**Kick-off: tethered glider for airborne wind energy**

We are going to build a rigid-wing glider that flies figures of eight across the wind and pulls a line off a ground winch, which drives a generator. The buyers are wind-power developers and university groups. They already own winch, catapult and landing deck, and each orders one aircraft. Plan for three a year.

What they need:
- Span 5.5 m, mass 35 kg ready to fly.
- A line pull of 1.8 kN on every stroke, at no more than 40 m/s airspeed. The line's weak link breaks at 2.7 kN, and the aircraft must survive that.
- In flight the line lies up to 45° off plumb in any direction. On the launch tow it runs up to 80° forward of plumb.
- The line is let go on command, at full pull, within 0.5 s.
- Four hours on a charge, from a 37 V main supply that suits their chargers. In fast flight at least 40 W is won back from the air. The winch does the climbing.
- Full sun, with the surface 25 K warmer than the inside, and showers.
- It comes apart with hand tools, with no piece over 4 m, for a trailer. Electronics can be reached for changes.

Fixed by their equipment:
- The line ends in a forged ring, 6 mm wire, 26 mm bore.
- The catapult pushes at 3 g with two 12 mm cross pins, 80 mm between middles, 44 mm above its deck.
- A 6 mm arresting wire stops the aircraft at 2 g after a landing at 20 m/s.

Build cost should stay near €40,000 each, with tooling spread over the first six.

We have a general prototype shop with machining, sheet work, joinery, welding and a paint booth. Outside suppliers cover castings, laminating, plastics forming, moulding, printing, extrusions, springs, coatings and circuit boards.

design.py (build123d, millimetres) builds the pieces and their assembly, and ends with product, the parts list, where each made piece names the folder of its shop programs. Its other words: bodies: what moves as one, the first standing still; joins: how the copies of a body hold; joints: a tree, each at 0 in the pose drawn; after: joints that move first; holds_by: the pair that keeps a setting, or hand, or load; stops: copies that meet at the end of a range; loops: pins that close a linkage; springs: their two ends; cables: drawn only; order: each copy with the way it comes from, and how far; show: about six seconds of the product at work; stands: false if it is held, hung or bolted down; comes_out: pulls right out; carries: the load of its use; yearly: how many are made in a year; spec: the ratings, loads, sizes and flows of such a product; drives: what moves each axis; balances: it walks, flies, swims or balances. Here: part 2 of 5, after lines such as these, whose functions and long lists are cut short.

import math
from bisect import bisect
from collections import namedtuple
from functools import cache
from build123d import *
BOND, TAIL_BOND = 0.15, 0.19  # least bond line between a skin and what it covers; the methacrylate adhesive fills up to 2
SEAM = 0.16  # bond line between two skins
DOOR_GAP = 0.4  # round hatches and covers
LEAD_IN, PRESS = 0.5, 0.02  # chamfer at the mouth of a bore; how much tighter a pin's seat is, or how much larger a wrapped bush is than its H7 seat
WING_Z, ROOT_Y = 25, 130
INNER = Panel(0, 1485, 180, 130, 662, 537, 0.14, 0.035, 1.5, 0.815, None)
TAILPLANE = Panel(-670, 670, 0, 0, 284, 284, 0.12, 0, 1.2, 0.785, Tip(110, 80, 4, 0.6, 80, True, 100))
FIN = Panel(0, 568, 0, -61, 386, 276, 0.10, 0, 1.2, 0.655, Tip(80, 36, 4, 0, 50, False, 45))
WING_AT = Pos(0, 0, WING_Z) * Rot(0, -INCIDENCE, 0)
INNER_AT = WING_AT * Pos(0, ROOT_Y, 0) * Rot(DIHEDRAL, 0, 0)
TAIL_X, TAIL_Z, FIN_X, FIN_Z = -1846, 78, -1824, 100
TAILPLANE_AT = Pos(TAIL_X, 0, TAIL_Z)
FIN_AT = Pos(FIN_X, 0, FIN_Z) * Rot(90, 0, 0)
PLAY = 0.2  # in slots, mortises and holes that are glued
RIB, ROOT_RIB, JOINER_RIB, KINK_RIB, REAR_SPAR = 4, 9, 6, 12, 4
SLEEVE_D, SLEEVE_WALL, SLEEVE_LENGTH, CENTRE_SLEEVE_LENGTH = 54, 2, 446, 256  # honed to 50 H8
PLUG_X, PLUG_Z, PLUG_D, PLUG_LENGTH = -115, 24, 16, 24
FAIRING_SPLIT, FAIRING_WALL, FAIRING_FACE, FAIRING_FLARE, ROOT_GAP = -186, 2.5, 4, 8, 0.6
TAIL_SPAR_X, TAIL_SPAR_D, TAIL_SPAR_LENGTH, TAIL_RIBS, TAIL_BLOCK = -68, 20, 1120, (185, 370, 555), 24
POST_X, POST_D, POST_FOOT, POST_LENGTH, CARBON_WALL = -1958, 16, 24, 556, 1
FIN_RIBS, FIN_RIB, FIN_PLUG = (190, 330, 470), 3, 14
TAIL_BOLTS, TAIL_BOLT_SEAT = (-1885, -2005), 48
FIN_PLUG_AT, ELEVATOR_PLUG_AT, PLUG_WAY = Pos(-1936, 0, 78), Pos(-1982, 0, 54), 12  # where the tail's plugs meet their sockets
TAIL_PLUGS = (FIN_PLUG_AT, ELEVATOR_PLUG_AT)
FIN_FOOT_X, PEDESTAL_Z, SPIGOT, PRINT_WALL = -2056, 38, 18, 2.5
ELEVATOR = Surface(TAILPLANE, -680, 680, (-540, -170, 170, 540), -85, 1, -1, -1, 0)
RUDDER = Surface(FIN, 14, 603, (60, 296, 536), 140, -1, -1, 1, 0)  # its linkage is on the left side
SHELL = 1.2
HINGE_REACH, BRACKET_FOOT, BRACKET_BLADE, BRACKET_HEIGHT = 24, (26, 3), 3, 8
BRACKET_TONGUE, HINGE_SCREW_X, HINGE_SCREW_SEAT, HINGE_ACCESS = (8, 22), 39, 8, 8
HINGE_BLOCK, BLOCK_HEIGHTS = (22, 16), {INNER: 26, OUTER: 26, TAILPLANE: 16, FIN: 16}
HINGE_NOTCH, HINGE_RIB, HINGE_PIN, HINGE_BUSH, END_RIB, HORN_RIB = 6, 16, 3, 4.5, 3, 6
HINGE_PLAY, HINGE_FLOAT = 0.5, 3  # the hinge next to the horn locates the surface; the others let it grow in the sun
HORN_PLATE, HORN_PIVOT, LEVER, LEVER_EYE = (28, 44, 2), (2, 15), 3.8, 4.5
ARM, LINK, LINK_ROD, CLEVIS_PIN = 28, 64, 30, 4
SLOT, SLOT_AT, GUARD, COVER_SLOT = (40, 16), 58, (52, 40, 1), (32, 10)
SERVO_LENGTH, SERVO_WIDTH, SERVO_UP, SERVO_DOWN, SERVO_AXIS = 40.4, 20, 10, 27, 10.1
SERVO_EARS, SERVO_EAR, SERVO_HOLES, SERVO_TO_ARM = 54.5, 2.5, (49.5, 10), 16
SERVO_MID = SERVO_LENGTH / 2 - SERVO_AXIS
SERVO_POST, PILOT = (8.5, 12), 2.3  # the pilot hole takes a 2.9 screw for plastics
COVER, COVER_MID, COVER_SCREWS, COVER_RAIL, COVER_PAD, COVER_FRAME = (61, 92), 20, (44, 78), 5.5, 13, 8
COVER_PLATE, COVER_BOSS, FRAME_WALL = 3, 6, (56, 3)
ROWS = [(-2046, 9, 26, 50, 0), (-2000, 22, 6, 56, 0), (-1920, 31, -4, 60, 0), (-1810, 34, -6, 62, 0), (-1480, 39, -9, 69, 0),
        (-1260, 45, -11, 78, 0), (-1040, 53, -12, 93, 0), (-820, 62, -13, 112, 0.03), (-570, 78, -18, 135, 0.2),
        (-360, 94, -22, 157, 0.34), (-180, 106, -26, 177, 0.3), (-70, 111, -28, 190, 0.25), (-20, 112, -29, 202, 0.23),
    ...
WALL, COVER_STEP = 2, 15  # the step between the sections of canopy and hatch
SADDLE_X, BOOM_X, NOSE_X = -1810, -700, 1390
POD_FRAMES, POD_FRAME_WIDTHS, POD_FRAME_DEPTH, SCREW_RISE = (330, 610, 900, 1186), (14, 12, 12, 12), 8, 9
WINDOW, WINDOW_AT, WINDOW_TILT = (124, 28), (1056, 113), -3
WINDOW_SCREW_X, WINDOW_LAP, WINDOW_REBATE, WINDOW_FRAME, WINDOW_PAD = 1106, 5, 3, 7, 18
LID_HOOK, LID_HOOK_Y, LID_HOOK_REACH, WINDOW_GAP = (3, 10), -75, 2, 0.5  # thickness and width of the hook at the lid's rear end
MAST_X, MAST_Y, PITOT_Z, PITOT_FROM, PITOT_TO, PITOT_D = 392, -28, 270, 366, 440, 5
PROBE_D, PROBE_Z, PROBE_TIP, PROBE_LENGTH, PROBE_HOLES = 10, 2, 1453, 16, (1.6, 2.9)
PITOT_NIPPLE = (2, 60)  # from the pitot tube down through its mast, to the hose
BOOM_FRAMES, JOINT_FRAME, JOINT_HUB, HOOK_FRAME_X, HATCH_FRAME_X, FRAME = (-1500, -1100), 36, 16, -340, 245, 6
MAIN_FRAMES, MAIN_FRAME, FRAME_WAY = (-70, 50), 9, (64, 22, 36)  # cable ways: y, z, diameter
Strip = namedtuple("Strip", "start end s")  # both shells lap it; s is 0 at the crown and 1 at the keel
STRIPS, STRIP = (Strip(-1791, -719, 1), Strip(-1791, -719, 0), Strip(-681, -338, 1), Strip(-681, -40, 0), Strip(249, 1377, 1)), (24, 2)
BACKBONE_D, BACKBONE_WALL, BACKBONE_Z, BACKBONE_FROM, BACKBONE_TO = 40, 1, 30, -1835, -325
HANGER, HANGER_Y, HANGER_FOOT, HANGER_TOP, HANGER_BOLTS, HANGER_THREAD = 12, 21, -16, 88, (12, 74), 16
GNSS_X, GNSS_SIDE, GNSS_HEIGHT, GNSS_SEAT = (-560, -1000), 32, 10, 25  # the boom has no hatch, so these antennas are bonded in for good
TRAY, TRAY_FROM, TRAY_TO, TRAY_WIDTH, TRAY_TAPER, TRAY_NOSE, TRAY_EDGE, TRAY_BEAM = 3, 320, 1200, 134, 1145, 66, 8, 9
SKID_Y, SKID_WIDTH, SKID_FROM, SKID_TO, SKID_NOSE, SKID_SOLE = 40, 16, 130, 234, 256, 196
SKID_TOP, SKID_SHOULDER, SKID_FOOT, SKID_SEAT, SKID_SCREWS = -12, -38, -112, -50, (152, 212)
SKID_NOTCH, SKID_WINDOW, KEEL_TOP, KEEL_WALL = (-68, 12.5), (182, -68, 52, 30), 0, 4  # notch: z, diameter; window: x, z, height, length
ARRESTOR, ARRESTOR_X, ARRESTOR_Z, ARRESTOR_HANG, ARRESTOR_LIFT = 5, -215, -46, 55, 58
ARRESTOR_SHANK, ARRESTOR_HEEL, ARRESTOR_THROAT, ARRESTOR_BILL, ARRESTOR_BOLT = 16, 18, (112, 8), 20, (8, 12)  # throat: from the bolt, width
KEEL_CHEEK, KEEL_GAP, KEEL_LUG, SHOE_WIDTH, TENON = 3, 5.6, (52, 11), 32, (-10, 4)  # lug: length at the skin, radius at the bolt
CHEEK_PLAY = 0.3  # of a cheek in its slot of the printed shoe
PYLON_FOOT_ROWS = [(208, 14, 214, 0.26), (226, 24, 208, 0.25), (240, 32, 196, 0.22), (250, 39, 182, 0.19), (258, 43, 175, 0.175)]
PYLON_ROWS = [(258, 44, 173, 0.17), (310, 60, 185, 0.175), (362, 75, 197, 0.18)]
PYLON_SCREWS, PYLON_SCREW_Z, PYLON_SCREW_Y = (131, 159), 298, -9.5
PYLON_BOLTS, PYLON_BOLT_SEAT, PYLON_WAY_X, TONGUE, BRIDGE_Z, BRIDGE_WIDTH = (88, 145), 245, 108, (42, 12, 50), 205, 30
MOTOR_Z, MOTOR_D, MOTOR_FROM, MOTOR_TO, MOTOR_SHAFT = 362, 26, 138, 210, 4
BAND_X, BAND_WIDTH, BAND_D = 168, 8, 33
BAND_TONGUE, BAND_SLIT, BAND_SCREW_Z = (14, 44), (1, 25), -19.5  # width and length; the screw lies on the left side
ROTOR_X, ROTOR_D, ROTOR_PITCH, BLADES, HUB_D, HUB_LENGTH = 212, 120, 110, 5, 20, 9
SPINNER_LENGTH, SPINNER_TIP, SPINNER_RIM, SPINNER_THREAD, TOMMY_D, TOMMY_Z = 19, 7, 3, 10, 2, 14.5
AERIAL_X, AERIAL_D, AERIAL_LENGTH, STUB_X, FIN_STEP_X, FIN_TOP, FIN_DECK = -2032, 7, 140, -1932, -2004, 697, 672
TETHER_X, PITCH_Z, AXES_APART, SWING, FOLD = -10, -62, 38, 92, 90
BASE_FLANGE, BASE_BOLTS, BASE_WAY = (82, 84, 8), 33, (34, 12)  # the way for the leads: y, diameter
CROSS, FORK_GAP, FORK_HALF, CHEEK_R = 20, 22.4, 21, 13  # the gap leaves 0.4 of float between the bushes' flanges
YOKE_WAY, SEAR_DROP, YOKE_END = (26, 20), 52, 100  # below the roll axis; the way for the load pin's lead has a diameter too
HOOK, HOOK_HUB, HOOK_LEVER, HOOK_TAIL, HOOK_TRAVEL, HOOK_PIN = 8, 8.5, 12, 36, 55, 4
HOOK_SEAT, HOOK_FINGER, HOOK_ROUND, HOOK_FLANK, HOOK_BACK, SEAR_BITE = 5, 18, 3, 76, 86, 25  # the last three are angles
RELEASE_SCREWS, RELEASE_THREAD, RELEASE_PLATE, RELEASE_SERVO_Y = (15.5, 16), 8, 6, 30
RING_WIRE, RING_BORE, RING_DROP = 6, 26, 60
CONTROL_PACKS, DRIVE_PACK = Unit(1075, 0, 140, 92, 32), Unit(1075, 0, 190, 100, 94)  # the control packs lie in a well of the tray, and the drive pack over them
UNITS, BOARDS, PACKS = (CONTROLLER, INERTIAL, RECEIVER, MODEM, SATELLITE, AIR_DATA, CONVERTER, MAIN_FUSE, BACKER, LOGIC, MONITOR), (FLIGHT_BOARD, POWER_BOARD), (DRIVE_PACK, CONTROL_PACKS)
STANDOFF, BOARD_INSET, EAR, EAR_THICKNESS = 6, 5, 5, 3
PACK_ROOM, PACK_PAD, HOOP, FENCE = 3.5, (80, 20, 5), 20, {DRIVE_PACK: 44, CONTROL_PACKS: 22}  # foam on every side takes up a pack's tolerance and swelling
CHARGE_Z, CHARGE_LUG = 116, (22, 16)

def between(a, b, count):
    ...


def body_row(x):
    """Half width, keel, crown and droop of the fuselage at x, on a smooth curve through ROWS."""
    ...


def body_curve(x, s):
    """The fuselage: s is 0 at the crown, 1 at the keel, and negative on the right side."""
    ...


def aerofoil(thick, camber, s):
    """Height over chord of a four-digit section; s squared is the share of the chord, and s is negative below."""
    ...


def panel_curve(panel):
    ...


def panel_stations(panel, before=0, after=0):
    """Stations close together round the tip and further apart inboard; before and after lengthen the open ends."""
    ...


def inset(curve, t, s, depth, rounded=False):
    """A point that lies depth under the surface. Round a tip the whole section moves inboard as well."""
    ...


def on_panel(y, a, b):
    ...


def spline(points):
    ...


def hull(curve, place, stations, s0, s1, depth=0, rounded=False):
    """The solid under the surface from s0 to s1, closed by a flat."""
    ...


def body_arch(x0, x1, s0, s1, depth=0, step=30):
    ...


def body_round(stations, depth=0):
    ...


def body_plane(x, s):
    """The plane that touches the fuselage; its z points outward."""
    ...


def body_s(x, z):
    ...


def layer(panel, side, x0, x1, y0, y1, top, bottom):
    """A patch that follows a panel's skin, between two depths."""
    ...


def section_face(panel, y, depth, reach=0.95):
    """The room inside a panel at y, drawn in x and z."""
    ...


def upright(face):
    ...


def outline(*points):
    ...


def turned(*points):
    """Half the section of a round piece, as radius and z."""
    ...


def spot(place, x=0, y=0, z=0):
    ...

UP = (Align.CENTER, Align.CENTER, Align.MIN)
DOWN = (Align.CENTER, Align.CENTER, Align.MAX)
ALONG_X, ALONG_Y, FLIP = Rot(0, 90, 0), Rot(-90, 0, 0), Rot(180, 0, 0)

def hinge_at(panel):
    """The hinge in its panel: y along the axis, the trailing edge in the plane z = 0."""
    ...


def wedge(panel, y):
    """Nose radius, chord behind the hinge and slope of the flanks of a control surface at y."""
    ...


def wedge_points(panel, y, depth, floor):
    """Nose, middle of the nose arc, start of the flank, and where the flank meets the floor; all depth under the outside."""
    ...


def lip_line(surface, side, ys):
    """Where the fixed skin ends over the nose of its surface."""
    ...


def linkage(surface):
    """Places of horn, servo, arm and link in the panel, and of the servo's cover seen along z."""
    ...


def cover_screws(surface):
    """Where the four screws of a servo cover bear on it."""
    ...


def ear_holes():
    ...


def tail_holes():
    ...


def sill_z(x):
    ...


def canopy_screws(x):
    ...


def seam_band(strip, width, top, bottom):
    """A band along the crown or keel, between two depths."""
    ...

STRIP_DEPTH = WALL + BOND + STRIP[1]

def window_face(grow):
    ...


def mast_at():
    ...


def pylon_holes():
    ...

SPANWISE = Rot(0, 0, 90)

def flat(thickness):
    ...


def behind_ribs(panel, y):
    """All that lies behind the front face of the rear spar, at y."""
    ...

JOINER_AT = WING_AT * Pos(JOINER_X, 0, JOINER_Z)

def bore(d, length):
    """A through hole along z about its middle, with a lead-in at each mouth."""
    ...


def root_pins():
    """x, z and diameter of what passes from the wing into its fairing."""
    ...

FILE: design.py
@cache
def root_fairing():
    """The root section, flaring upward into the fuselage; drawn in the inner panel."""
    def flared(y, s):
        _, x, z = panel_curve(INNER)(0, s)
        reach = (-y / (ROOT_Y - body_row(x)[0])) ** 2
        return y, x, z + FAIRING_FLARE * reach / (1 + reach / 2.5) * max(0, math.sin(math.pi * (s + 0.1) / 1.15)) ** 2

    to_panel = INNER_AT.inverse()
    with BuildPart() as room:
        with BuildSketch(Plane.XZ.offset(FAIRING_FACE)):
            add(section_face(INNER, 0, FAIRING_WALL, 0.96))
        extrude(amount=100)
        for x, z, d in root_pins():
            with Locations(to_panel * WING_AT * Pos(x, ROOT_Y, z) * ALONG_Y):
                Cylinder(d / 2 + 3.5, 18, align=DOWN, mode=Mode.SUBTRACT)
        with Locations((FAIRING_SPLIT, 0, 0)):
            Box(2 * FAIRING_WALL, 300, 300, mode=Mode.SUBTRACT)
    with BuildPart() as fairing:
        add(hull(flared, on_panel, between(-76, -ROOT_GAP, 12), -1, 1))
        add(room.part, mode=Mode.SUBTRACT)
        add(to_panel * body_arch(-520, 220, -0.04, 1.04, -BOND), mode=Mode.SUBTRACT)
        for x, z, d in root_pins():
            with Locations(to_panel * WING_AT * Pos(x, ROOT_Y, z) * ALONG_Y):
                Cylinder((d + PLAY) / 2, 120, mode=Mode.SUBTRACT)
                Cone(d / 2 - 1, d / 2 + 3, 4, mode=Mode.SUBTRACT)
    return fairing.part


@cache
def make_root_fairing(front):
    sense = 1 if front else -1
    with BuildPart() as fairing:
        add(root_fairing())
        split(bisect_by=Plane((FAIRING_SPLIT + sense * SEAM / 2, 0, 0), z_dir=(sense, 0, 0)))
    return fairing.part


# ======== Control surfaces
def wedge_face(panel, y):
    """The room inside a control surface at y."""
    *_, flank, tail = wedge_points(panel, y, SHELL + BOND, 0.8)
    corners = [Vector(*flank), Vector(*tail), Vector(tail[0], -tail[1]), Vector(flank[0], -flank[1])]
    nose = Edge.make_three_point_arc(corners[-1], (wedge(panel, y)[0] - SHELL - BOND, 0), corners[0])
    return upright(Face(Wire([nose, *(Edge.make_line(a, b) for a, b in zip(corners, corners[1:]))])))


def make_hinge_rib(surface, k):
    panel, y = surface.panel, surface.hinges[k] + HINGE_RIB / 2
    radius, chord, _ = wedge(panel, y)
    locates = surface.hinges[k] == min(surface.hinges, key=lambda at: abs(at - surface.horn))
    with BuildPart() as rib:
        with BuildSketch(flat(HINGE_RIB)):
            add(wedge_face(panel, y))
            Circle(HINGE_PIN / 2 + 0.05, mode=Mode.SUBTRACT)
            height = lambda x: (radius - SHELL) * (1 + x / (0.85 * chord)) - PRINT_WALL
            add(outline(*[(x, side * height(x)) for x, side in ((-10, -1), (-10, 1), (-0.42 * chord, 1), (-0.42 * chord, -1))]), mode=Mode.SUBTRACT)
        extrude(amount=HINGE_RIB)
        with Locations((-6.2, 0, 0)):
            Box(40, BRACKET_BLADE + (HINGE_PLAY if locates else HINGE_FLOAT), 60, align=(Align.MIN, Align.CENTER, Align.CENTER), mode=Mode.SUBTRACT)
    return rib.part


def end_ribs(surface):
    return surface.start + END_RIB / 2, surface.end - END_RIB / 2


def make_end_rib(surface, k):
    with BuildPart() as rib:
        with BuildSketch(flat(END_RIB)):
            add(wedge_face(surface.panel, end_ribs(surface)[k] + END_RIB / 2))
        extrude(amount=END_RIB)
    return rib.part


def make_horn_rib(surface):
    """It carries the horn's pull into both shells."""
    y = surface.horn + HORN_RIB / 2
    with BuildPart() as rib:
        with BuildSketch(flat(HORN_RIB)):
            add(wedge_face(surface.panel, y))
            with Locations((-0.7 * wedge(surface.panel, y)[1], 0)):
                Rectangle(100, 40, align=(Align.MAX, Align.CENTER), mode=Mode.SUBTRACT)
        extrude(amount=HORN_RIB)
    return rib.part


def make_hinge_bracket():
    """Its tongue passes through the rear spar into the hinge block, where one screw holds it."""
    with BuildPart() as bracket:
        with BuildSketch(Plane.XY.offset(-BRACKET_HEIGHT / 2)):
            with Locations((-BRACKET_HEIGHT / 2, 0)):
                Rectangle(BRACKET_HEIGHT / 2 + HINGE_REACH, BRACKET_BLADE, align=(Align.MIN, Align.CENTER))
            with Locations((HINGE_REACH, 0)):
                Rectangle(BRACKET_FOOT[1], BRACKET_FOOT[0], align=(Align.MAX, Align.CENTER))
                Rectangle(*BRACKET_TONGUE[::-1], align=(Align.MIN, Align.CENTER))
        extrude(amount=BRACKET_HEIGHT)
        chamfer(bracket.edges().filter_by(Axis.Z).group_by(Axis.X)[-1], 2 * LEAD_IN)
        add(ALONG_Y * bore(HINGE_BUSH, BRACKET_BLADE), mode=Mode.SUBTRACT)
        with Locations((HINGE_SCREW_X, 0, 0)):
            Cylinder(1.5, BRACKET_HEIGHT, mode=Mode.SUBTRACT)
    return bracket.part


def make_hinge_block(panel):
    """Bonded to the front of the rear spar, with its bracket in place as a gauge. The screw draws the tongue down on its floor."""
    face, height = HINGE_REACH + REAR_SPAR, BLOCK_HEIGHTS[panel]
    with BuildPart() as block:
        with Locations((face, 0, 0)):
            Box(*HINGE_BLOCK, height, align=(Align.MIN, Align.CENTER, Align.CENTER))
        with Locations((face, 0, -BRACKET_HEIGHT / 2)):
            Box(HINGE_BLOCK[0], BRACKET_TONGUE[0] + 0.5, BRACKET_HEIGHT + 0.5, align=(Align.MIN, Align.CENTER, Align.MIN), mode=Mode.SUBTRACT)
        with Locations((HINGE_SCREW_X, 0, 0)):
            Cylinder(1.7, height, align=DOWN, mode=Mode.SUBTRACT)
        with Locations((HINGE_SCREW_X, 0, -HINGE_SCREW_SEAT)):
            Cylinder(3.25, height, align=DOWN, mode=Mode.SUBTRACT)
    return block.part


def make_horn():
    length, width, thickness = HORN_PLATE
    with BuildPart() as horn:
        with BuildSketch() as plate:
            add(outline((-2, -width / 3), (-2, width / 3), (-2 - length, width / 2), (-2 - length, -width / 2)))
            fillet(plate.vertices(), 3)
        extrude(amount=thickness)
        with BuildSketch(flat(LEVER)):
            add(outline((-2, 0), (-2, thickness), (HORN_PIVOT[0] + 3.6, HORN_PIVOT[1] - 2.7), (HORN_PIVOT[0] - 2.4, HORN_PIVOT[1] + 3.8), (-length, thickness), (-length, 0)))
            with Locations(HORN_PIVOT):
                Circle(LEVER_EYE + 0.1)
                Circle(CLEVIS_PIN / 2 + 0.1, mode=Mode.SUBTRACT)
        extrude(amount=LEVER)
    return horn.part


def make_slot_guard():
    """It rims the slot, and stops the servo's arm if the surface is forced by hand."""
    with BuildPart() as guard:
        with BuildSketch():
            RectangleRounded(*GUARD[:2], 8)
            RectangleRounded(*SLOT, 4, mode=Mode.SUBTRACT)
        extrude(amount=GUARD[2])
    return guard.part


def door_layer(surface, top, bottom, sense=1):
    """A patch of the skin that holds the cover, or for sense -1 of the skin across from it."""
    at = linkage(surface).door.position
    return layer(surface.panel, sense * surface.door, at.X - 44, at.X + 44, at.Y - 58, at.Y + 58, top, bottom)


def door_depth(surface):
    return surface.panel.wall + (TAIL_BOND if surface in (ELEVATOR, RUDDER) else BOND)


@cache
def make_servo_frame(surface):
    """A rebate for the cover, and two walls that reach the other skin, so that both skins take the link's pull."""
    depth, plan_view = door_depth(surface), Plane(linkage(surface).door).offset(-80)
    with BuildPart() as walls:
        with BuildSketch(plan_view):
            with Locations(*[(0, i * (COVER[1] + COVER_RAIL + 1) / 2) for i in (-1, 1)]):
                Rectangle(*FRAME_WALL)
        extrude(amount=160)
        add([door_layer(surface, -90, depth + 1), door_layer(surface, -90, depth, -1)], mode=Mode.SUBTRACT)
    with BuildPart() as rebate:
        add(door_layer(surface, 0, COVER_PLATE))
        with BuildSketch(plan_view):
            RectangleRounded(COVER[0] + 2 * DOOR_GAP, COVER[1] + 2 * DOOR_GAP, 5 + DOOR_GAP)
        extrude(amount=160, mode=Mode.INTERSECT)
    with BuildPart() as frame:
        add(door_layer(surface, depth, depth + COVER_FRAME))
        with BuildSketch(plan_view):
            RectangleRounded(COVER[0] + 2 * COVER_RAIL, COVER[1] + 2 * COVER_RAIL, 6)
            RectangleRounded(COVER[0] + 2 * DOOR_GAP, COVER[1] - 2 * COVER_PAD, 3, mode=Mode.SUBTRACT)
        extrude(amount=160, mode=Mode.INTERSECT)
        add(rebate.part, mode=Mode.SUBTRACT)
        add(walls.part)
        with Locations(*cover_screws(surface)):
            Cylinder(PILOT / 2, 30, mode=Mode.SUBTRACT)
    return frame.part


@cache
def make_servo_cover(surface):
    """A flush plate, thicker between its screws, with two posts for the servo's ears."""
    parts, toward = linkage(surface), surface.door * surface.side * surface.lie
    with BuildPart() as posts:
        with Locations(parts.servo):
            with Locations(*[(SERVO_MID + i * SERVO_HOLES[0] / 2, toward * (28 - SERVO_WIDTH / 2), 0) for i in (-1, 1)]):
                Box(SERVO_POST[0], 56, SERVO_POST[1], align=DOWN)
            with Locations(*ear_holes()):
                Cylinder(PILOT / 2, 3 * SERVO_POST[1], mode=Mode.SUBTRACT)
        add(door_layer(surface, -45, 0.8), mode=Mode.SUBTRACT)
    with BuildPart() as boss:
        add(door_layer(surface, 1.2, COVER_BOSS))
        with BuildSketch(Plane(parts.door).offset(-80)):
            RectangleRounded(COVER[0] - 1, COVER[1] - 2 * COVER_PAD - 1, 3)
        extrude(amount=160, mode=Mode.INTERSECT)
        with Locations(parts.servo * Pos(SERVO_MID, 0, 0)):
            Box(SERVO_HOLES[0] - SERVO_POST[0], SERVO_WIDTH + 1, 100, mode=Mode.SUBTRACT)
            Box(2 * COVER[0], SERVO_WIDTH - 1, 50, align=UP, mode=Mode.SUBTRACT)
    with BuildPart() as cover:
        add(door_layer(surface, 0, COVER_PLATE))
        with BuildSketch(Plane(parts.door).offset(-80)):
            RectangleRounded(*COVER, 5)
        extrude(amount=160, mode=Mode.INTERSECT)
        add([boss.part, posts.part])
        with Locations(*cover_screws(surface)):
            Cylinder(1.6, 8, mode=Mode.SUBTRACT)
        if surface.door == surface.side:
            with BuildSketch(Plane(parts.servo * Pos(0, 0, SERVO_TO_ARM) * ALONG_Y)):
                RectangleRounded(*COVER_SLOT, 3)
            extrude(amount=40, mode=Mode.SUBTRACT)
    return cover.part


# ======== Tailplane and fin structure
def make_tailplane_rib():
    with BuildPart() as rib:
        with BuildSketch(flat(FIN_RIB)):
            add(section_face(TAILPLANE, 0, TAILPLANE.wall + TAIL_BOND))
            add(behind_ribs(TAILPLANE, 0), mode=Mode.SUBTRACT)
            with Locations((TAIL_SPAR_X, 0)):
                Circle((TAIL_SPAR_D + PLAY) / 2, mode=Mode.SUBTRACT)
            with Locations((TAIL_SPAR_X - 60, 0)):
                SlotOverall(76, 13, mode=Mode.SUBTRACT)
        extrude(amount=FIN_RIB)
    return rib.part


def make_tail_block():
    """The tailplane's middle, which the tail bolts clamp between saddle and fin."""
    with BuildPart() as block:
        with BuildSketch(flat(TAIL_BLOCK)):
            add(section_face(TAILPLANE, 0, TAILPLANE.wall + TAIL_BOND))
            add(behind_ribs(TAILPLANE, 0), mode=Mode.SUBTRACT)
            for x, z, d in ((TAIL_SPAR_X, 0, TAIL_SPAR_D + PLAY), (-18, 0, 16), (ELEVATOR_PLUG_AT.position.X - TAIL_X, 5, PLUG_WAY), (-178, 0, 18)):
                with Locations((x, z)):
                    Circle(d / 2, mode=Mode.SUBTRACT)
        extrude(amount=TAIL_BLOCK)
        with Locations(TAILPLANE_AT.inverse() * ELEVATOR_PLUG_AT):
            Cylinder((PLUG_D + PLAY) / 2, PLUG_LENGTH, align=UP, mode=Mode.SUBTRACT)
        for x, d in tail_holes():
            with Locations((x - TAIL_X, 0)):
                Cylinder(d / 2, 60, mode=Mode.SUBTRACT)
    return block.part


def make_fin_rib(y):
    with BuildPart() as rib:
        with BuildSketch(flat(FIN_RIB)):
            add(section_face(FIN, y + FIN_RIB / 2, FIN.wall + TAIL_BOND))
            add(behind_ribs(FIN, y + FIN_RIB / 2), mode=Mode.SUBTRACT)
            with Locations((POST_X - FIN_X, 0)):
                Circle((POST_D + PLAY) / 2, mode=Mode.SUBTRACT)
            with Locations((POST_X - FIN_X + 32, 0), (POST_X - FIN_X - 42, 0)):
                SlotOverall(36, 14, mode=Mode.SUBTRACT)
        extrude(amount=FIN_RIB)
    return rib.part


def fin_stub(z0, z1, narrow=1):
    """The fin's shape carried on below its root; narrow thins its lower end."""
    def curve(y, s):
        _, x, z = panel_curve(FIN)(y, s)
        return y, x, z * (1 + (narrow - 1) * ((z1 - FIN_Z - y) / (z1 - z0)) ** 2)
    return FIN_AT * hull(curve, on_panel, between(z0 - FIN_Z, z1 - FIN_Z, 8), -0.85, 0.85)


def tailplane_room():
    return TAILPLANE_AT * hull(panel_curve(TAILPLANE), on_panel, between(-60, 60, 8), -0.95, 0.95, -0.1)


def fin_plug(y, depth):
    with BuildSketch() as plug:
        add(section_face(FIN, y, FIN.wall + BOND + depth))
        with Locations((depth + 0.3, 0)):
            add(behind_ribs(FIN, y), mode=Mode.SUBTRACT)
    return plug.sketch


def fin_level(z):
    """A level plane with the fin's x, for sections of the fin."""
    return Plane((FIN_X, 0, z))


def make_fin_foot():
    top = FIN_Z + FIN_PLUG
    with BuildPart() as foot:
        add(fin_stub(TAIL_Z + SEAM / 2, FIN_Z - SEAM))
        split(bisect_by=Plane.YZ.offset(FIN_FOOT_X))
        add(tailplane_room(), mode=Mode.SUBTRACT)
        with BuildSketch(fin_level(FIN_Z - 1)):
            add(fin_plug(FIN_PLUG, 0))
        extrude(amount=FIN_PLUG + 1)
        with BuildSketch(fin_level(top)):
            add(fin_plug(FIN_PLUG, PRINT_WALL))
            for x, d in ((POST_X, POST_D + 6), (FIN_PLUG_AT.position.X, PLUG_D + 5), *[(x, 14) for x in TAIL_BOLTS]):
                with Locations((x - FIN_X, 0)):
                    Circle(d / 2, mode=Mode.SUBTRACT)
        extrude(amount=-FIN_PLUG - 2, mode=Mode.SUBTRACT)
        for x, d in tail_holes():
            with Locations((x, 0, FIN_Z)):
                Cylinder(d / 2, 60, mode=Mode.SUBTRACT)
    return foot.part


def make_fin_cap():
    """It closes the fin and carries both aerials."""
    top, station = FIN_Z + FIN.end + SEAM, panel_stations(FIN)[-1]
    rim = [Vector(*panel_curve(FIN)(station, s)[1:]) for s in between(-0.85, 0.85, 36)]
    section = upright(Face(Wire([spline(rim), Edge.make_line(rim[-1], rim[0])])))
    with BuildPart() as cap:
        with BuildSketch(fin_level(top)):
            add(section)
        extrude(amount=FIN_TOP - top)
        with Locations((FIN_STEP_X, 0, FIN_DECK)):
            Box(200, 60, 60, align=(Align.MIN, Align.CENTER, Align.MIN), mode=Mode.SUBTRACT)
        split(bisect_by=Plane.YZ.offset(FIN_X + lip_line(RUDDER, 1, (FIN.end,))[0][0]))
        with Locations(FIN_AT * hinge_at(FIN) * Pos(0, FIN.end, 0) * ALONG_Y):
            Cylinder(wedge(FIN, FIN.end)[0] + 1, 100, mode=Mode.SUBTRACT)
        with BuildSketch(fin_level(top)):
            add(fin_plug(station, 0))
            with Locations((rim[len(rim) // 2].X - 6, 0)):
                Rectangle(80, 60, align=(Align.MIN, Align.CENTER), mode=Mode.SUBTRACT)
        extrude(amount=-8)
        with Locations((AERIAL_X, 0, top), (STUB_X - 30, 0, top)):
            Cylinder(3.5, 80, mode=Mode.SUBTRACT)
    return cap.part


def make_saddle():
    """The end of the boom, with the seat of the tailplane and the sockets of the tail's plugs."""
    end, front = ROWS[0][0], SADDLE_X - SEAM / 2
    with BuildPart() as room:
        add(body_round(between(end + 22, BACKBONE_FROM - 2, 8), WALL))
        for x, d in ((POST_X, POST_D + 5), *[(x, 14) for x in TAIL_BOLTS]):
            with Locations((x, 0, 0)):
                Cylinder(d / 2, 200, mode=Mode.SUBTRACT)
        with Locations(*[at * Pos(0, 0, -PLUG_LENGTH - 2) for at in TAIL_PLUGS]):
            Cylinder(PLUG_D / 2 + PRINT_WALL, 100, align=UP, mode=Mode.SUBTRACT)
    with BuildPart() as mouth:
        add(body_round(between(BACKBONE_FROM + 3, SADDLE_X + SPIGOT + 1, 6), WALL + BOND + 1.6))
        with Locations(Pos(SADDLE_X, 0, BACKBONE_Z) * ALONG_X):
            Cylinder(BACKBONE_D / 2 + 2, 80, mode=Mode.SUBTRACT)
    with BuildPart() as saddle:
        add(fin_stub(PEDESTAL_Z, TAIL_Z - SEAM / 2, 0.4))
        split(bisect_by=Plane.YZ.offset(end + 2))
        add(tailplane_room(), mode=Mode.SUBTRACT)
        add(body_round(between(end, front, 10)))
        add(body_round(between(front - 4, SADDLE_X + SPIGOT, 4), WALL + BOND))
        add([room.part, mouth.part], mode=Mode.SUBTRACT)
        with Locations(Pos(BACKBONE_FROM, 0, BACKBONE_Z) * ALONG_X):
            Cylinder((BACKBONE_D + PLAY) / 2, 80, align=UP, mode=Mode.SUBTRACT)
            Cylinder(BACKBONE_D / 2 - 2, 10, mode=Mode.SUBTRACT)
        for x, d, floor in ((POST_X, POST_D + PLAY, POST_FOOT - 1), *[(x, 6, 0) for x in TAIL_BOLTS]):
            with Locations((x, 0, floor)):
                Cylinder(d / 2, 100, align=UP, mode=Mode.SUBTRACT)
        with Locations(*[at * Pos(0, 0, -PLUG_LENGTH) for at in TAIL_PLUGS]):
            Cylinder((PLUG_D + PLAY) / 2, 100, align=UP, mode=Mode.SUBTRACT)
            Cylinder(PLUG_WAY / 2, 6, mode=Mode.SUBTRACT)
        with Locations(*[(x, 0, TAIL_BOLT_SEAT) for x in TAIL_BOLTS]):
            Cylinder(4.8, 80, align=DOWN, mode=Mode.SUBTRACT)
    return saddle.part


# ======== Fuselage structure
def body_face(x, thickness, depth=WALL + BOND):
    """The room inside the fuselage for a frame at x, drawn in y and z."""
    halves = [[Vector(*inset(body_curve, x - thickness / 2, s, depth)[:0:-1]) for s in between(s0, s0 + 1, 16)] for s0 in (-0.5, 0.5)]
    return upright(Face(Wire([spline(points) for points in halves])))


def strip_notches(x, thickness):
    with BuildSketch() as notches:
        with Locations(*[(0, body_curve(x, strip.s)[1]) for strip in STRIPS if strip.start < x < strip.end]):
            Rectangle(STRIP[0] + PLAY, 30)
        add(body_face(x, thickness, STRIP_DEPTH + 0.1), mode=Mode.SUBTRACT)
    return notches.sketch


def make_frame(x, thickness):
    half, _, crown, _ = body_row(x)
    backbone, main = x < BACKBONE_TO, x in MAIN_FRAMES
    low, high = BACKBONE_Z + BACKBONE_D / 2 + 14 if backbone else HANGER_TOP + 14 if main else 4, min(crown - 20, BRIDGE_Z - 14)
    with BuildPart() as frame:
        with BuildSketch(flat(thickness)):
            add(body_face(x, thickness))
            if x <= MAIN_FRAMES[0]:
                add(strip_notches(x, thickness), mode=Mode.SUBTRACT)
            if high - low > 20:
                with Locations((0, (low + high) / 2)):
                    Ellipse(round(half * (0.75 if x == HATCH_FRAME_X else 0.45)), round(high - low) / 2, mode=Mode.SUBTRACT)
            if backbone:
                with Locations((0, BACKBONE_Z)):
                    Circle((BACKBONE_D + PLAY) / 2, mode=Mode.SUBTRACT)
            if main or x == HOOK_FRAME_X:
                with Locations(*[(hand * FRAME_WAY[0] * (1 if main else 0.85), FRAME_WAY[1]) for hand in (1, -1)]):
                    Circle(FRAME_WAY[2] / 2, mode=Mode.SUBTRACT)
            if main:
                with Locations(*[(hand * HANGER_Y, z) for hand in (1, -1) for z in HANGER_BOLTS]):
                    Circle(3.25, mode=Mode.SUBTRACT)
            if x in (HOOK_FRAME_X, MAIN_FRAMES[0]):
                with Locations((0, sum(TENON) / 2)):
                    Rectangle(KEEL_GAP + 2 * KEEL_CHEEK + PLAY, TENON[1] - TENON[0] + PLAY, mode=Mode.SUBTRACT)
        extrude(amount=thickness)
    return frame.part


def make_joint_frame():
    """A band that laps the seam between pod and boom, on a web with a hub for the backbone."""
    stations, hub = between(BOOM_X - JOINT_FRAME / 2, BOOM_X + JOINT_FRAME / 2, 4), Pos(BOOM_X, 0, BACKBONE_Z) * ALONG_X
    with BuildPart() as room:
        add(body_round([stations[0] - 1, *stations[1:-1], stations[-1] + 1], WALL + BOND + 2))
        with Locations(hub):
            Box(400, 400, PRINT_WALL, mode=Mode.SUBTRACT)
            Cylinder(BACKBONE_D / 2 + 2, JOINT_HUB, mode=Mode.SUBTRACT)
    with BuildPart() as frame:
        add(body_round(stations, WALL + BOND))
        add(room.part, mode=Mode.SUBTRACT)
        with Locations(hub):
            add(bore(BACKBONE_D + PLAY, JOINT_HUB), mode=Mode.SUBTRACT)
            with Locations((-54, 0), (-16, 44), (-16, -44)):
                Cylinder(17, JOINT_FRAME, mode=Mode.SUBTRACT)
    return frame.part


KEEL_REAR, KEEL_FRONT = HOOK_FRAME_X + FRAME / 2, MAIN_FRAMES[0] - MAIN_FRAME / 2
ARRESTOR_AT = Pos(ARRESTOR_X, 0, ARRESTOR_Z) * Rot(0, -ARRESTOR_HANG, 0)


def over_keel(x, depth):
    return x, body_row(x)[1] + depth


def keel_lug():
    """The part of a cheek that stands out of the belly, drawn in x and z."""
    length, radius = KEEL_LUG
    half = [(length / 2, TENON[0]), (length / 2, body_row(ARRESTOR_X)[1] - 2), (0.8 * radius, ARRESTOR_Z - 0.6 * radius)]
    with BuildSketch() as lug:
        add(outline(*[(ARRESTOR_X + x, z) for x, z in half], *[(ARRESTOR_X - x, z) for x, z in half[::-1]]))
        with Locations((ARRESTOR_X, ARRESTOR_Z)):
            Circle(radius)
    return lug.sketch


def make_keel_cheek():
    """Two of them hold the arresting hook, tenoned into the frames before and behind it."""
    rear, front = KEEL_REAR, KEEL_FRONT
    with BuildPart() as cheek:
        with BuildSketch(flat(KEEL_CHEEK)):
            add(outline(over_keel(rear, STRIP_DEPTH + 1), over_keel(front, STRIP_DEPTH + 1), (front, 30), (ARRESTOR_X - 40, 16), (BACKBONE_TO + 10, 8), (rear, 8)))
            add(outline((rear - FRAME, TENON[0]), (front + MAIN_FRAME, TENON[0]), (front + MAIN_FRAME, TENON[1]), (rear - FRAME, TENON[1])))
            add(keel_lug())
            with Locations((ARRESTOR_X, ARRESTOR_Z)):
                Circle(ARRESTOR_BOLT[0] / 2, mode=Mode.SUBTRACT)
            with Locations(((ARRESTOR_X + front) / 2 + 10, 2)):
                SlotOverall(90, 16, mode=Mode.SUBTRACT)
        extrude(amount=KEEL_CHEEK)
    return cheek.part


def make_keel_shoe():
    """It laps the keel's seam and parts the cheeks; the two faces of its wedge stop the arresting hook."""
    rear, front, half = KEEL_REAR + PLAY, KEEL_FRONT - PLAY, ARRESTOR_SHANK / 2
    raised, corner = ARRESTOR_AT * Rot(0, ARRESTOR_LIFT, 0), half * math.tan(math.radians(ARRESTOR_LIFT / 2))
    wedge_corners = [(p.X, p.Z) for p in (spot(raised, -ARRESTOR_HEEL, 0, half), spot(ARRESTOR_AT, corner, 0, half), spot(ARRESTOR_AT, ARRESTOR_HEEL + 2, 0, half))]
    lug = [over_keel(ARRESTOR_X + i * (KEEL_LUG[0] / 2 + 0.1), WALL + 1) for i in (-1, 1)]
    with BuildPart() as shoe:
        add(seam_band(Strip(rear, front, 1), SHOE_WIDTH, WALL + BOND, STRIP_DEPTH))
        with Locations((ARRESTOR_X, 0, 0)):
            Box(KEEL_LUG[0] + PLAY, KEEL_GAP + 2 * (KEEL_CHEEK + CHEEK_PLAY), 100, mode=Mode.SUBTRACT)
        with BuildSketch(flat(KEEL_GAP)):
            add(outline((rear, TENON[0]), over_keel(rear, WALL + 1), lug[0], *wedge_corners, lug[1], over_keel(front, WALL + 1), (front, TENON[0])))
        extrude(amount=KEEL_GAP)
    return shoe.part


def make_arresting_hook():
    """Its shank lies along -x from the bolt; the wire slides down its lower edge into the throat."""
    half, (reach, width) = ARRESTOR_SHANK / 2, ARRESTOR_THROAT
    end, floor, bill = -reach - 12, -half - width, ARRESTOR_BILL - reach
    with BuildPart() as hook:
        with BuildSketch(flat(ARRESTOR)) as shape:
            add(outline((ARRESTOR_HEEL, half), (end, half), (end, floor - 9), (bill + 8, floor - 9), (bill + 8, floor - 5), (bill, floor), (-reach, floor), (-reach, -half), (half, -half), (ARRESTOR_HEEL, 2)))
            fillet(shape.vertices().group_by(Axis.X)[0], 8)
            fillet(shape.vertices().filter_by_position(Axis.X, -reach - 0.1, -reach + 0.1), width / 2 - 0.5)
            Circle(ARRESTOR_BOLT[0] / 2 + 0.1, mode=Mode.SUBTRACT)
        extrude(amount=ARRESTOR)
    return hook.part


def hanger_ends():
    return MAIN_FRAMES[0] + MAIN_FRAME / 2, MAIN_FRAMES[1] - MAIN_FRAME / 2


def hanger_taps():
    """The M6 holes in a hanger's edges, z pointing out."""
    rear, front = hanger_ends()
    return [*[Pos(x, 0, z) * Rot(0, turn, 0) for x, turn in ((rear, -90), (front, 90)) for z in HANGER_BOLTS],
            *[Pos(TETHER_X + i * BASE_BOLTS, 0, HANGER_FOOT) * Rot(180, 0, 0) for i in (-1, 1)]]


def tapped(d, pitch, length):
    """A blind thread at its major diameter, with the drill's run-out under it; it goes down from z = 0."""
    with BuildPart() as hole:
        Cylinder(d / 2, length, align=DOWN)
        Cylinder(round(d - pitch, 1) / 2, length + 2 * pitch, align=DOWN)
    return hole.part


def make_hanger():
    """It leads the tether's pull straight into the wing joiner."""
    (rear, front), joiner = hanger_ends(), JOINER_AT.position
    with BuildPart() as hanger:
        with BuildSketch(flat(HANGER)):
            add(outline((rear, HANGER_FOOT), (front, HANGER_FOOT), (front, HANGER_TOP), (rear, HANGER_TOP)))
            with Locations((joiner.X, joiner.Z)):
                Circle((SLEEVE_D + PLAY) / 2, mode=Mode.SUBTRACT)
            with Locations((TETHER_X, HANGER_FOOT + 19)):
                SlotOverall(44, 16, mode=Mode.SUBTRACT)
        extrude(amount=HANGER)
        with Locations(*hanger_taps()):
            add(tapped(6, 1, HANGER_THREAD), mode=Mode.SUBTRACT)
    return hanger.part


def between_frames(width, z0, z1, short=0):
    """A bar from the front main frame to the hatch frame, or so much short of each."""
    x0, x1 = MAIN_FRAMES[1] + MAIN_FRAME / 2 + short, HATCH_FRAME_X - FRAME / 2 - short
    return Solid.make_box(x1 - x0, width, z1 - z0, Plane((x0, -width / 2, z0)))


def skid_screws():
    return [(x, hand * SKID_Y) for hand in (1, -1) for x in SKID_SCREWS]


def make_keel_block():
    """A tray in the belly with a mortise for each skid, whose ends take the catapult's push."""
    length, width, sockets = SKID_TO - SKID_FROM, 2 * (SKID_Y + KEEL_WALL) + SKID_WIDTH, [((SKID_FROM + SKID_TO) / 2, hand * SKID_Y, SKID_TOP) for hand in (1, -1)]
    with BuildPart() as room:
        add(between_frames(width - 2 * KEEL_WALL, -60, KEEL_TOP + 1, KEEL_WALL))
        add(body_arch(30, 270, 0.7, 1.3, WALL + BOND + PRINT_WALL), mode=Mode.INTERSECT)
        with Locations(*sockets):
            Box(length + 4 * KEEL_WALL, SKID_WIDTH + 2 * KEEL_WALL, 100, mode=Mode.SUBTRACT)
        with Locations(*[(x, 0, 0) for x in SKID_SCREWS]):
            Box(KEEL_WALL, width, 100, mode=Mode.SUBTRACT)
    with BuildPart() as block:
        add(between_frames(width, -60, KEEL_TOP))
        add(body_arch(30, 270, 0.7, 1.3, WALL + BOND), mode=Mode.INTERSECT)
        add(room.part, mode=Mode.SUBTRACT)
        with Locations(*sockets):
            Box(length + 2 * PLAY, SKID_WIDTH + 2 * PLAY, 50, align=DOWN, mode=Mode.SUBTRACT)
        with Locations(*skid_screws()):
            Cylinder(3, 80, mode=Mode.SUBTRACT)
    return block.part


def make_skid():
    with BuildPart() as skid:
        with BuildSketch(flat(SKID_WIDTH)) as side:
            add(outline((SKID_FROM, SKID_TOP), (SKID_FROM, SKID_FOOT), (SKID_SOLE, SKID_FOOT), (SKID_NOSE, SKID_SHOULDER - 3), (SKID_NOSE, SKID_SHOULDER), (SKID_TO, SKID_SHOULDER), (SKID_TO, SKID_TOP)))
            fillet(side.vertices().group_by(Axis.Y)[0], 20)
            with Locations((SKID_FROM, SKID_NOTCH[0])):
                Circle(SKID_NOTCH[1] / 2, mode=Mode.SUBTRACT)
            with Locations(SKID_WINDOW[:2]):
                SlotOverall(*SKID_WINDOW[2:], rotation=90, mode=Mode.SUBTRACT)
        extrude(amount=SKID_WIDTH)
        chamfer(skid.edges().group_by(Axis.Z)[-1], LEAD_IN)
        with Locations(*[Pos(x, 0, SKID_FOOT) * FLIP for x in SKID_SCREWS]):
            CounterBoreHole(2.75, 4.75, SKID_SEAT - SKID_FOOT, SKID_TOP - SKID_FOOT)
    return skid.part


def make_pylon_bridge():
    with BuildPart() as bridge:
        add(between_frames(BRIDGE_WIDTH, BRIDGE_Z, 260))
        add(body_arch(30, 270, -0.4, 0.4, WALL + 0.12), mode=Mode.INTERSECT)
        for x, d in pylon_holes():
            with Locations((x, 0, BRIDGE_Z)):
                Cylinder(d / 2, 80, mode=Mode.SUBTRACT)
        with Locations((PYLON_BOLTS[1] + 52, 0, BRIDGE_Z)):
            Box(70, BRIDGE_WIDTH - 2 * PRINT_WALL, 36, mode=Mode.SUBTRACT)
    return bridge.part

def tray_half(x):
    return (TRAY_WIDTH - (TRAY_WIDTH - TRAY_NOSE) * max(0, x - TRAY_TAPER) / (TRAY_TO - TRAY_TAPER)) / 2


def tray_screws(x):
    return [(x, hand * round(tray_half(x) - TRAY_EDGE)) for hand in (1, -1)]


def make_pod_frame(x):
    """A U that stiffens the open pod, carries the tray, and takes two canopy screws."""
    width = POD_FRAME_WIDTHS[POD_FRAMES.index(x)]
    stations, depth = between(x - width / 2, x + width / 2, 4), WALL + BOND
    with BuildPart() as room:
        add(body_round([stations[0] - 1, *stations[1:-1], stations[-1] + 1], depth + POD_FRAME_DEPTH))
        with Locations((x, 0, 0)):
            Box(40, 300, TRAY_BEAM, align=DOWN, mode=Mode.SUBTRACT)
    with BuildPart() as frame:
        add(body_round(stations, depth))
        add(room.part, mode=Mode.SUBTRACT)
        split(bisect_by=Plane.XY.offset(round(sill_z(x)) + SCREW_RISE + 8), keep=Keep.BOTTOM)
        add(seam_band(Strip(x - width, x + width, 1), STRIP[0] + PLAY, 0, STRIP_DEPTH + 0.1), mode=Mode.SUBTRACT)
        with Locations(*canopy_screws(x)):
            Cylinder(2, 24, mode=Mode.SUBTRACT)
        with Locations(*tray_screws(x)):
            Cylinder(PILOT / 2, TRAY_BEAM - 1, align=DOWN, mode=Mode.SUBTRACT)
        with Locations(*tray_taps(UNITS)):  # room for the tips of the units' screws
            Cylinder(2, 1.5, align=DOWN, mode=Mode.SUBTRACT)
    return frame.part


def make_nose_cap():
    tip = ROWS[-1][0]
    with BuildPart() as cap:
        add(body_round([tip - (tip - NOSE_X - SEAM / 2) * k * k for k in between(1, 0, 10)]))
        add(body_round(between(NOSE_X - 12, NOSE_X + 1, 4), WALL + BOND))
        add(body_round(between(NOSE_X - 13, tip - 16, 8), WALL + PRINT_WALL), mode=Mode.SUBTRACT)
        with Locations(Pos(tip, 0, PROBE_Z) * ALONG_X):
            Cylinder((PROBE_D + PLAY) / 2, 2 * (tip - PROBE_TIP + PROBE_LENGTH), mode=Mode.SUBTRACT)
            Cylinder(PROBE_D / 2 - 1, 60, mode=Mode.SUBTRACT)
    return cap.part


PROBE = [(0, 0), (PROBE_D / 2, 0), (PROBE_D / 2, PROBE_LENGTH - 3.5), (1.5, PROBE_LENGTH), (0, PROBE_LENGTH)]


def probe_holes():
    return [(0, 0), *[(PROBE_HOLES[1] * math.cos(a), PROBE_HOLES[1] * math.sin(a)) for a in between(0, 1.5 * math.pi, 3)]]


def make_air_probe():
    with BuildPart() as probe:
        revolve(turned(*PROBE), Axis.Z)
        with Locations(*probe_holes()):
            Cylinder(PROBE_HOLES[0] / 2, PROBE_LENGTH, align=UP, mode=Mode.SUBTRACT)
    return probe.part


def window_arch(depth):
    return body_arch(WINDOW_AT[0] - WINDOW[0], WINDOW_AT[0] + WINDOW[0], -0.6 - depth / 100, depth / 100, depth)


def window_screw():
    z = WINDOW_AT[1] + (WINDOW_SCREW_X - WINDOW_AT[0]) * math.tan(math.radians(WINDOW_TILT))
    return Location(body_plane(WINDOW_SCREW_X, -body_s(WINDOW_SCREW_X, z)))


# The rear edge of the frame's opening, where the lid hooks in
LID_HOOK_AT = Pos(WINDOW_AT[0], LID_HOOK_Y, WINDOW_AT[1]) * Rot(0, -WINDOW_TILT, 0) * Pos(WINDOW_REBATE - WINDOW[0] / 2, 0, 0)


def make_window_frame():
    """Bonded inside the canopy: a rebate for the lid, with a pad for its screw and a ledge for its hook."""
    with BuildPart() as frame:
        add(window_arch(WALL + BOND))
        add(window_arch(WALL + BOND + WINDOW_FRAME), mode=Mode.SUBTRACT)
        with BuildSketch(Plane.XZ):
            add(window_face(WINDOW_LAP))
            with Locations(Pos(*WINDOW_AT) * Rot(0, 0, WINDOW_TILT) * Pos(-WINDOW_PAD / 2, 0)):
                RectangleRounded(WINDOW[0] - 2 * WINDOW_REBATE - WINDOW_PAD, WINDOW[1] - 2 * WINDOW_REBATE, 6, mode=Mode.SUBTRACT)
        extrude(amount=200, mode=Mode.INTERSECT)
        with Locations(LID_HOOK_AT):
            Box(2 * (LID_HOOK_REACH + 1), 20, LID_HOOK[1] + 1, align=(Align.CENTER, Align.MIN, Align.CENTER), mode=Mode.SUBTRACT)
        with Locations(window_screw()):
            Cylinder(2, 30, mode=Mode.SUBTRACT)
    return frame.part


def make_canopy_window():
    """A flush lid over the charge socket, in the canopy's right side: it hooks in behind, swings shut and is screwed in front."""
    back, top = WINDOW_GAP + LID_HOOK[0], 0.2 + LID_HOOK[0]
    with BuildPart() as hook:
        with BuildSketch(Plane(LID_HOOK_AT).offset(-LID_HOOK[1] / 2)):
            add(outline((WINDOW_GAP, -20), (WINDOW_GAP, 0.2), (-LID_HOOK_REACH, 0.2), (-LID_HOOK_REACH, top), (back, top), (back, -20)))
        extrude(amount=LID_HOOK[1])
        add(window_arch(WALL / 2), mode=Mode.INTERSECT)
    with BuildPart() as window:
        add(window_arch(0))
        add(window_arch(WALL + BOND), mode=Mode.SUBTRACT)
        with BuildSketch(Plane.XZ):
            add(window_face(-WINDOW_GAP))
        extrude(amount=200, mode=Mode.INTERSECT)
        add(hook.part)
        with Locations(window_screw()):
            Cylinder(1.7, 12, mode=Mode.SUBTRACT)
    return window.part


def make_pitot_mast():
    foot = mast_at()
    with BuildPart() as mast:
        with BuildSketch(Plane.XY.offset(foot.position.Z - 6)):
            with Locations((MAST_X, MAST_Y)):
                Ellipse(9, 5.5)
        extrude(amount=PITOT_Z + 6 - foot.position.Z + 6)
        add(body_arch(MAST_X - 60, MAST_X + 60, -0.4, 0.4, -BOND), mode=Mode.SUBTRACT)
        with Locations(foot * Pos(0, 0, -1)):
            Cylinder(3.9, 7)
        with Locations(Pos(MAST_X, MAST_Y, PITOT_Z) * ALONG_X):
            Cylinder((PITOT_D + PLAY) / 2, 30, mode=Mode.SUBTRACT)
        with Locations((MAST_X, MAST_Y, PITOT_Z)):
            Cylinder((PITOT_NIPPLE[0] + PLAY) / 2, 70, align=DOWN, mode=Mode.SUBTRACT)
    return mast.part


def make_antenna_saddle():
    with BuildPart() as saddle:
        with BuildSketch(flat(GNSS_SIDE)):
            Circle(BACKBONE_D / 2 + 2)
            with Locations((0, GNSS_SEAT)):
                Rectangle(GNSS_SIDE, 2, align=DOWN[1:])
                Rectangle(10, 5, align=DOWN[1:])
        extrude(amount=GNSS_SIDE)
        add(ALONG_Y * bore(BACKBONE_D + PLAY, GNSS_SIDE), mode=Mode.SUBTRACT)
    return saddle.part


# ======== Pylon and propeller
def strut(rows):
    wires = []
    for z, tail, nose, thick in rows:
        points = [Vector(nose - (nose - tail) * s * s, (nose - tail) * aerofoil(thick, 0, s) + 0.8 * s * abs(s), z) for s in between(-1, 1, 28)]
        wires.append(Wire([spline(points), Edge.make_line(points[-1], points[0])]))
    return Solid.make_loft(wires)


def pylon_screws():
    return [Pos(x, PYLON_SCREW_Y, PYLON_SCREW_Z) * Rot(90, 0, 0) for x in PYLON_SCREWS]


def make_pylon_foot():
    top = PYLON_ROWS[0][0]
    with BuildPart() as foot:
        add(strut(PYLON_FOOT_ROWS))
        add(body_arch(-10, 260, -0.45, 0.45, -0.05), mode=Mode.SUBTRACT)
        with BuildSketch(Plane.XY.offset(top)):
            with Locations((PYLON_BOLTS[1], 0)):
                RectangleRounded(*TONGUE[:2], 3)
        extrude(amount=TONGUE[2])
        chamfer(foot.edges().group_by(Axis.Z)[-1], LEAD_IN)
        for x, d in pylon_holes():
            with Locations((x, 0, top)):
                Cylinder(d / 2, 120, mode=Mode.SUBTRACT)
        with Locations(*[(x, 0, PYLON_BOLT_SEAT) for x in PYLON_BOLTS]):
            Cylinder(4.5, 80, align=UP, mode=Mode.SUBTRACT)
        with Locations(*pylon_screws()):
            Cylinder(PILOT / 2, 40, mode=Mode.SUBTRACT)
    return foot.part


MOTOR_AT = Pos(0, 0, MOTOR_Z) * ALONG_X  # its z is the aircraft's x
BAND_AT = Pos(BAND_X, 0, MOTOR_Z) * SPANWISE
BAND_SCREW_AT = Pos(BAND_TONGUE[0] / 2, 0, BAND_SCREW_Z) * ALONG_X


def band_face(grow=0):
    with BuildSketch() as band:
        Circle(BAND_D / 2 + grow)
        Rectangle(BAND_TONGUE[0] + 2 * grow, BAND_TONGUE[1] + grow, align=DOWN[1:])
    return band.sketch


def make_motor_band():
    """A slit clamp round the motor. Its tongue is bonded into the pylon below the slit, so no nylon lies in the clamp."""
    with BuildPart() as band:
        with BuildSketch(flat(BAND_WIDTH)):
            add(band_face())
            Circle(MOTOR_D / 2, mode=Mode.SUBTRACT)
            Rectangle(*BAND_SLIT, align=(Align.MIN, Align.MAX), mode=Mode.SUBTRACT)
            with Locations((0, -BAND_SLIT[1])):
                Rectangle(BAND_TONGUE[0], BAND_SLIT[0], align=(Align.MIN, Align.MIN), mode=Mode.SUBTRACT)
        extrude(amount=BAND_WIDTH)
        with Locations(BAND_SCREW_AT):
            Cylinder(1.7, BAND_TONGUE[0] / 2, align=DOWN, mode=Mode.SUBTRACT)
            Cylinder(1.5, BAND_TONGUE[0], align=DOWN, mode=Mode.SUBTRACT)
    return band.part


def make_pylon():
    foot = PYLON_ROWS[0][0]
    with BuildPart() as pylon:
        add(strut(PYLON_ROWS))
        with BuildSketch(Plane(BAND_AT * flat(BAND_WIDTH + PLAY).location)):
            add(band_face(PLAY / 2))
        extrude(amount=BAND_WIDTH + PLAY, mode=Mode.SUBTRACT)
        with Locations(MOTOR_AT * Pos(0, 0, MOTOR_FROM)):
            Cylinder(MOTOR_D / 2 + 0.1, 100, align=UP, mode=Mode.SUBTRACT)
        with BuildSketch(Plane.XY.offset(foot)):
            with Locations((PYLON_BOLTS[1], 0)):
                RectangleRounded(TONGUE[0] + 0.4, TONGUE[1] + 0.4, 3)
        extrude(amount=TONGUE[2] + 1, mode=Mode.SUBTRACT)
        with BuildSketch(flat(7)):  # the motor's leads
            add(outline((PYLON_WAY_X - 6, foot), (PYLON_WAY_X + 10, foot), (PYLON_WAY_X + 10, foot + 60), (MOTOR_FROM + 1, MOTOR_Z - 18), (MOTOR_FROM + 1, MOTOR_Z - 3), (PYLON_WAY_X - 6, MOTOR_Z - 3)))
        extrude(amount=7, mode=Mode.SUBTRACT)
        with Locations(*pylon_screws()):
            Cylinder(3, 5, align=UP, mode=Mode.SUBTRACT)
            Cylinder(1.6, 12, mode=Mode.SUBTRACT)
        with Locations(BAND_AT * BAND_SCREW_AT):
            Cylinder(3.25, BAND_D, align=UP, mode=Mode.SUBTRACT)
    return pylon.part


def shaft_face(d):
    """The motor shaft's section, with its flat."""
    with BuildSketch() as section:
        Circle(d / 2)
        with Locations((d / 2 - 0.5, 0)):
            Rectangle(d, d, align=(Align.MIN, Align.CENTER), mode=Mode.SUBTRACT)
    return section.sketch


def make_propeller():
    """Five blades of constant pitch; it turns right-handed about its z."""
    sections = []
    for r, chord, thick in ((7, 9, 3), (16, 12, 2.6), (28, 14, 2.2), (42, 12, 1.8), (54, 8, 1.5), (ROTOR_D / 2, 4, 1.3)):
        pitch = math.atan2(ROTOR_PITCH, 2 * math.pi * max(r, 20))
        sections.append(Wire.make_ellipse(chord / 2, thick / 2, Plane((r, 0, HUB_LENGTH / 2), x_dir=(0, math.cos(pitch), math.sin(pitch)), z_dir=(1, 0, 0))))
    with BuildPart() as propeller:
        Cylinder(HUB_D / 2, HUB_LENGTH, align=UP)
        with PolarLocations(0, BLADES):
            add(Solid.make_loft(sections))
        extrude(shaft_face(MOTOR_SHAFT + 0.1), HUB_LENGTH, mode=Mode.SUBTRACT)
    return propeller.part


def make_spinner():
    """It is the propeller's nut, with a cross hole for a tommy bar."""
    shoulder = SPINNER_LENGTH - SPINNER_TIP
    with BuildPart() as spinner:
        with BuildSketch(Plane.XZ):
            with BuildLine():
                Polyline((0, SPINNER_LENGTH), (0, 0), (HUB_D / 2, 0), (HUB_D / 2, SPINNER_RIM), (SPINNER_TIP, shoulder))
                RadiusArc((SPINNER_TIP, shoulder), (0, SPINNER_LENGTH), -SPINNER_TIP)
            make_face()
        revolve(axis=Axis.Z)
        with Locations(Rot(180, 0, 0)):
            add(tapped(MOTOR_SHAFT, 0.7, SPINNER_THREAD), mode=Mode.SUBTRACT)
        with Locations(Pos(0, 0, TOMMY_Z) * ALONG_X):
            Cylinder(TOMMY_D / 2, HUB_D, mode=Mode.SUBTRACT)
    return spinner.part


# ======== Tray and equipment
def unit_at(unit, lift=0):
    return Pos(unit.x, unit.y, 0) * (FLIP if unit is CONTROL_PACKS else Pos(0, 0, TRAY)) * Pos(0, 0, lift)


def unit_screws(unit):
    """Where a unit, a board or a pack's cage is screwed down, about its middle."""
    if unit in BOARDS:
        return [(i * (unit.length / 2 - BOARD_INSET), j * (unit.width / 2 - BOARD_INSET)) for i in (-1, 1) for j in (-1, 1)]
    if unit in PACKS:
        return [(i * (unit.length / 2 - 36), j * (DRIVE_PACK.width / 2 + PACK_ROOM + PRINT_WALL + EAR)) for i in (-1, 1) for j in (-1, 1)]
    return [(i * (unit.length / 2 + EAR), 0) for i in (-1, 1)]


def tray_taps(units):
    return [(unit.x + x, unit.y + y) for unit in units for x, y in unit_screws(unit)]


def tray_blank():
    with BuildSketch() as blank:
        half = [(x, tray_half(x)) for x in (TRAY_FROM, TRAY_TAPER, TRAY_TO)]
        add(outline(*half, *[(x, -y) for x, y in half[::-1]]))
        fillet(blank.vertices(), 6)
        for unit in BOARDS:
            with Locations((unit.x, unit.y)):
                RectangleRounded(unit.length - 30, unit.width - 30, 10, mode=Mode.SUBTRACT)
        with Locations((CONTROL_PACKS.x, CONTROL_PACKS.y)):
            RectangleRounded(CONTROL_PACKS.length + 2 * PACK_ROOM, CONTROL_PACKS.width + 2 * PACK_ROOM, 1, mode=Mode.SUBTRACT)
        with Locations(*[at for x in POD_FRAMES for at in tray_screws(x)]):
            Circle(1.6, mode=Mode.SUBTRACT)
    return blank.sketch


def make_tray():
    with BuildPart() as tray:
        extrude(tray_blank(), TRAY)
        with Locations(*tray_taps((*UNITS, *BOARDS, *PACKS))):
            Cylinder(1.5, TRAY, align=UP, mode=Mode.SUBTRACT)
    return tray.part


def cage_room(unit):
    """Length, width and height inside a cage. The control packs' tops lie flush with the tray's."""
    return unit.length + 2 * PACK_ROOM, unit.width + 2 * PACK_ROOM, unit.height + PACK_ROOM + (PACK_ROOM if unit is DRIVE_PACK else -TRAY)


def hoops(unit):
    return [x for x, _ in unit_screws(unit)[::2]]


def cage_pads(unit):
    """Where foam is stuck in a cage, z toward the pack: in both hoops, at both ends and on both sides."""
    length, width, height = cage_room(unit)
    walls = [Rot(0, 0, turn) * Pos(0, reach / 2, FENCE[unit] - PACK_PAD[1] / 2 - 1) * Rot(90, 0, 0) for turn, reach in ((90, length), (270, length), (0, width), (180, width))]
    return [unit_at(unit) * at for at in (*[Pos(x, 0, height) * FLIP * SPANWISE for x in hoops(unit)], *walls)]


def bed_pads():
    """Under the drive pack: on the tray at both ends of the well, and on each control pack."""
    return [unit_at(DRIVE_PACK) * at for at in (*[Pos(i * (DRIVE_PACK.length - PACK_PAD[1]) / 2, 0, 0) * SPANWISE for i in (-1, 1)], *[Pos(0, j * CONTROL_PACKS.width / 4, 0) for j in (1, -1)])]


CHARGE_AT = Pos(DRIVE_PACK.x + hoops(DRIVE_PACK)[0], -cage_room(DRIVE_PACK)[1] / 2 - PRINT_WALL, CHARGE_Z) * Rot(90, 0, 0)


def make_pack_cage(unit):
    """A fence and two hoops. The drive pack's carries the charge socket behind the canopy's lid."""
    length, width, height = cage_room(unit)
    with BuildPart() as cage:
        with BuildSketch():
            RectangleRounded(length + 2 * PRINT_WALL, width + 2 * PRINT_WALL, PRINT_WALL)
        extrude(amount=FENCE[unit])
        with BuildSketch(*[Plane.YZ.offset(x - HOOP / 2) for x in hoops(unit)]) as hoop:
            Rectangle(width + 2 * PRINT_WALL, height + PRINT_WALL, align=UP[1:])
            fillet(hoop.vertices().group_by(Axis.Y)[-1], PRINT_WALL)
            Rectangle(2 * (unit_screws(unit)[1][1] + EAR), EAR_THICKNESS, align=UP[1:])
        extrude(amount=HOOP)
        if unit is DRIVE_PACK:
            with Locations(unit_at(unit).inverse() * CHARGE_AT):
                Box(CHARGE_LUG[0], CHARGE_LUG[0] + 2, CHARGE_LUG[1], align=DOWN)
                Cylinder((PLUG_D + PLAY) / 2, 2 * PLUG_LENGTH + 2, mode=Mode.SUBTRACT)
        with Locations(*unit_screws(unit)):
            Cylinder(1.7, EAR_THICKNESS, align=UP, mode=Mode.SUBTRACT)
        Box(length, width, height, align=UP, mode=Mode.SUBTRACT)
    return cage.part


def make_board(unit):
    with BuildPart() as board:
        with BuildSketch():
            Rectangle(unit.length, unit.width)
            with Locations(*unit_screws(unit)):
                Circle(1.6, mode=Mode.SUBTRACT)
        extrude(amount=unit.height)
    return board.part


# ======== Tether fitting. A pivot's frame has its y along the shaft and its z toward the fork's root; the arm lies along its own -z.
PITCH_AT = Pos(TETHER_X, 0, PITCH_Z)
ARM_AT = PITCH_AT * Rot(0, FOLD, 0)
YOKE_AT = ARM_AT * Pos(0, 0, -AXES_APART)
ROLL_IN_YOKE, SEAR_IN_YOKE, HOOK_IN_YOKE = FLIP * SPANWISE, Pos(0, 0, -SEAR_DROP), Pos(HOOK_LEVER, 0, -SEAR_DROP - HOOK_TAIL)
ROLL_AT, RELEASE_AT, HOOK_AT = (YOKE_AT * at for at in (ROLL_IN_YOKE, SEAR_IN_YOKE, HOOK_IN_YOKE))
RELEASE_SERVO_AT = RELEASE_AT * Pos(0, RELEASE_SERVO_Y, 0) * ALONG_X * Rot(90, 0, 0)
RING_Z = 0.02 - HOOK_SEAT - HOOK_ROUND - math.sqrt((RING_BORE / 2 - HOOK_ROUND) ** 2 - (HOOK / 2 - HOOK_ROUND) ** 2)  # from the hook's pin
RING_AT = HOOK_AT * Pos(-HOOK_LEVER, 0, RING_Z)
BASE_ROOT = HANGER_FOOT - BASE_FLANGE[2] - PITCH_Z
# The cross's flank meets the edge of a fork's root at the end of the swing
FORK_ROOT = (CROSS / 2 - CHEEK_R * math.cos(math.radians(SWING))) / math.sin(math.radians(SWING))
CHEEK = FORK_HALF - FORK_GAP / 2


def cheek_face(radius, top):
    with BuildSketch() as cheek:
        Circle(radius)
        Rectangle(2 * radius, top, align=UP[1:])
    return cheek.sketch
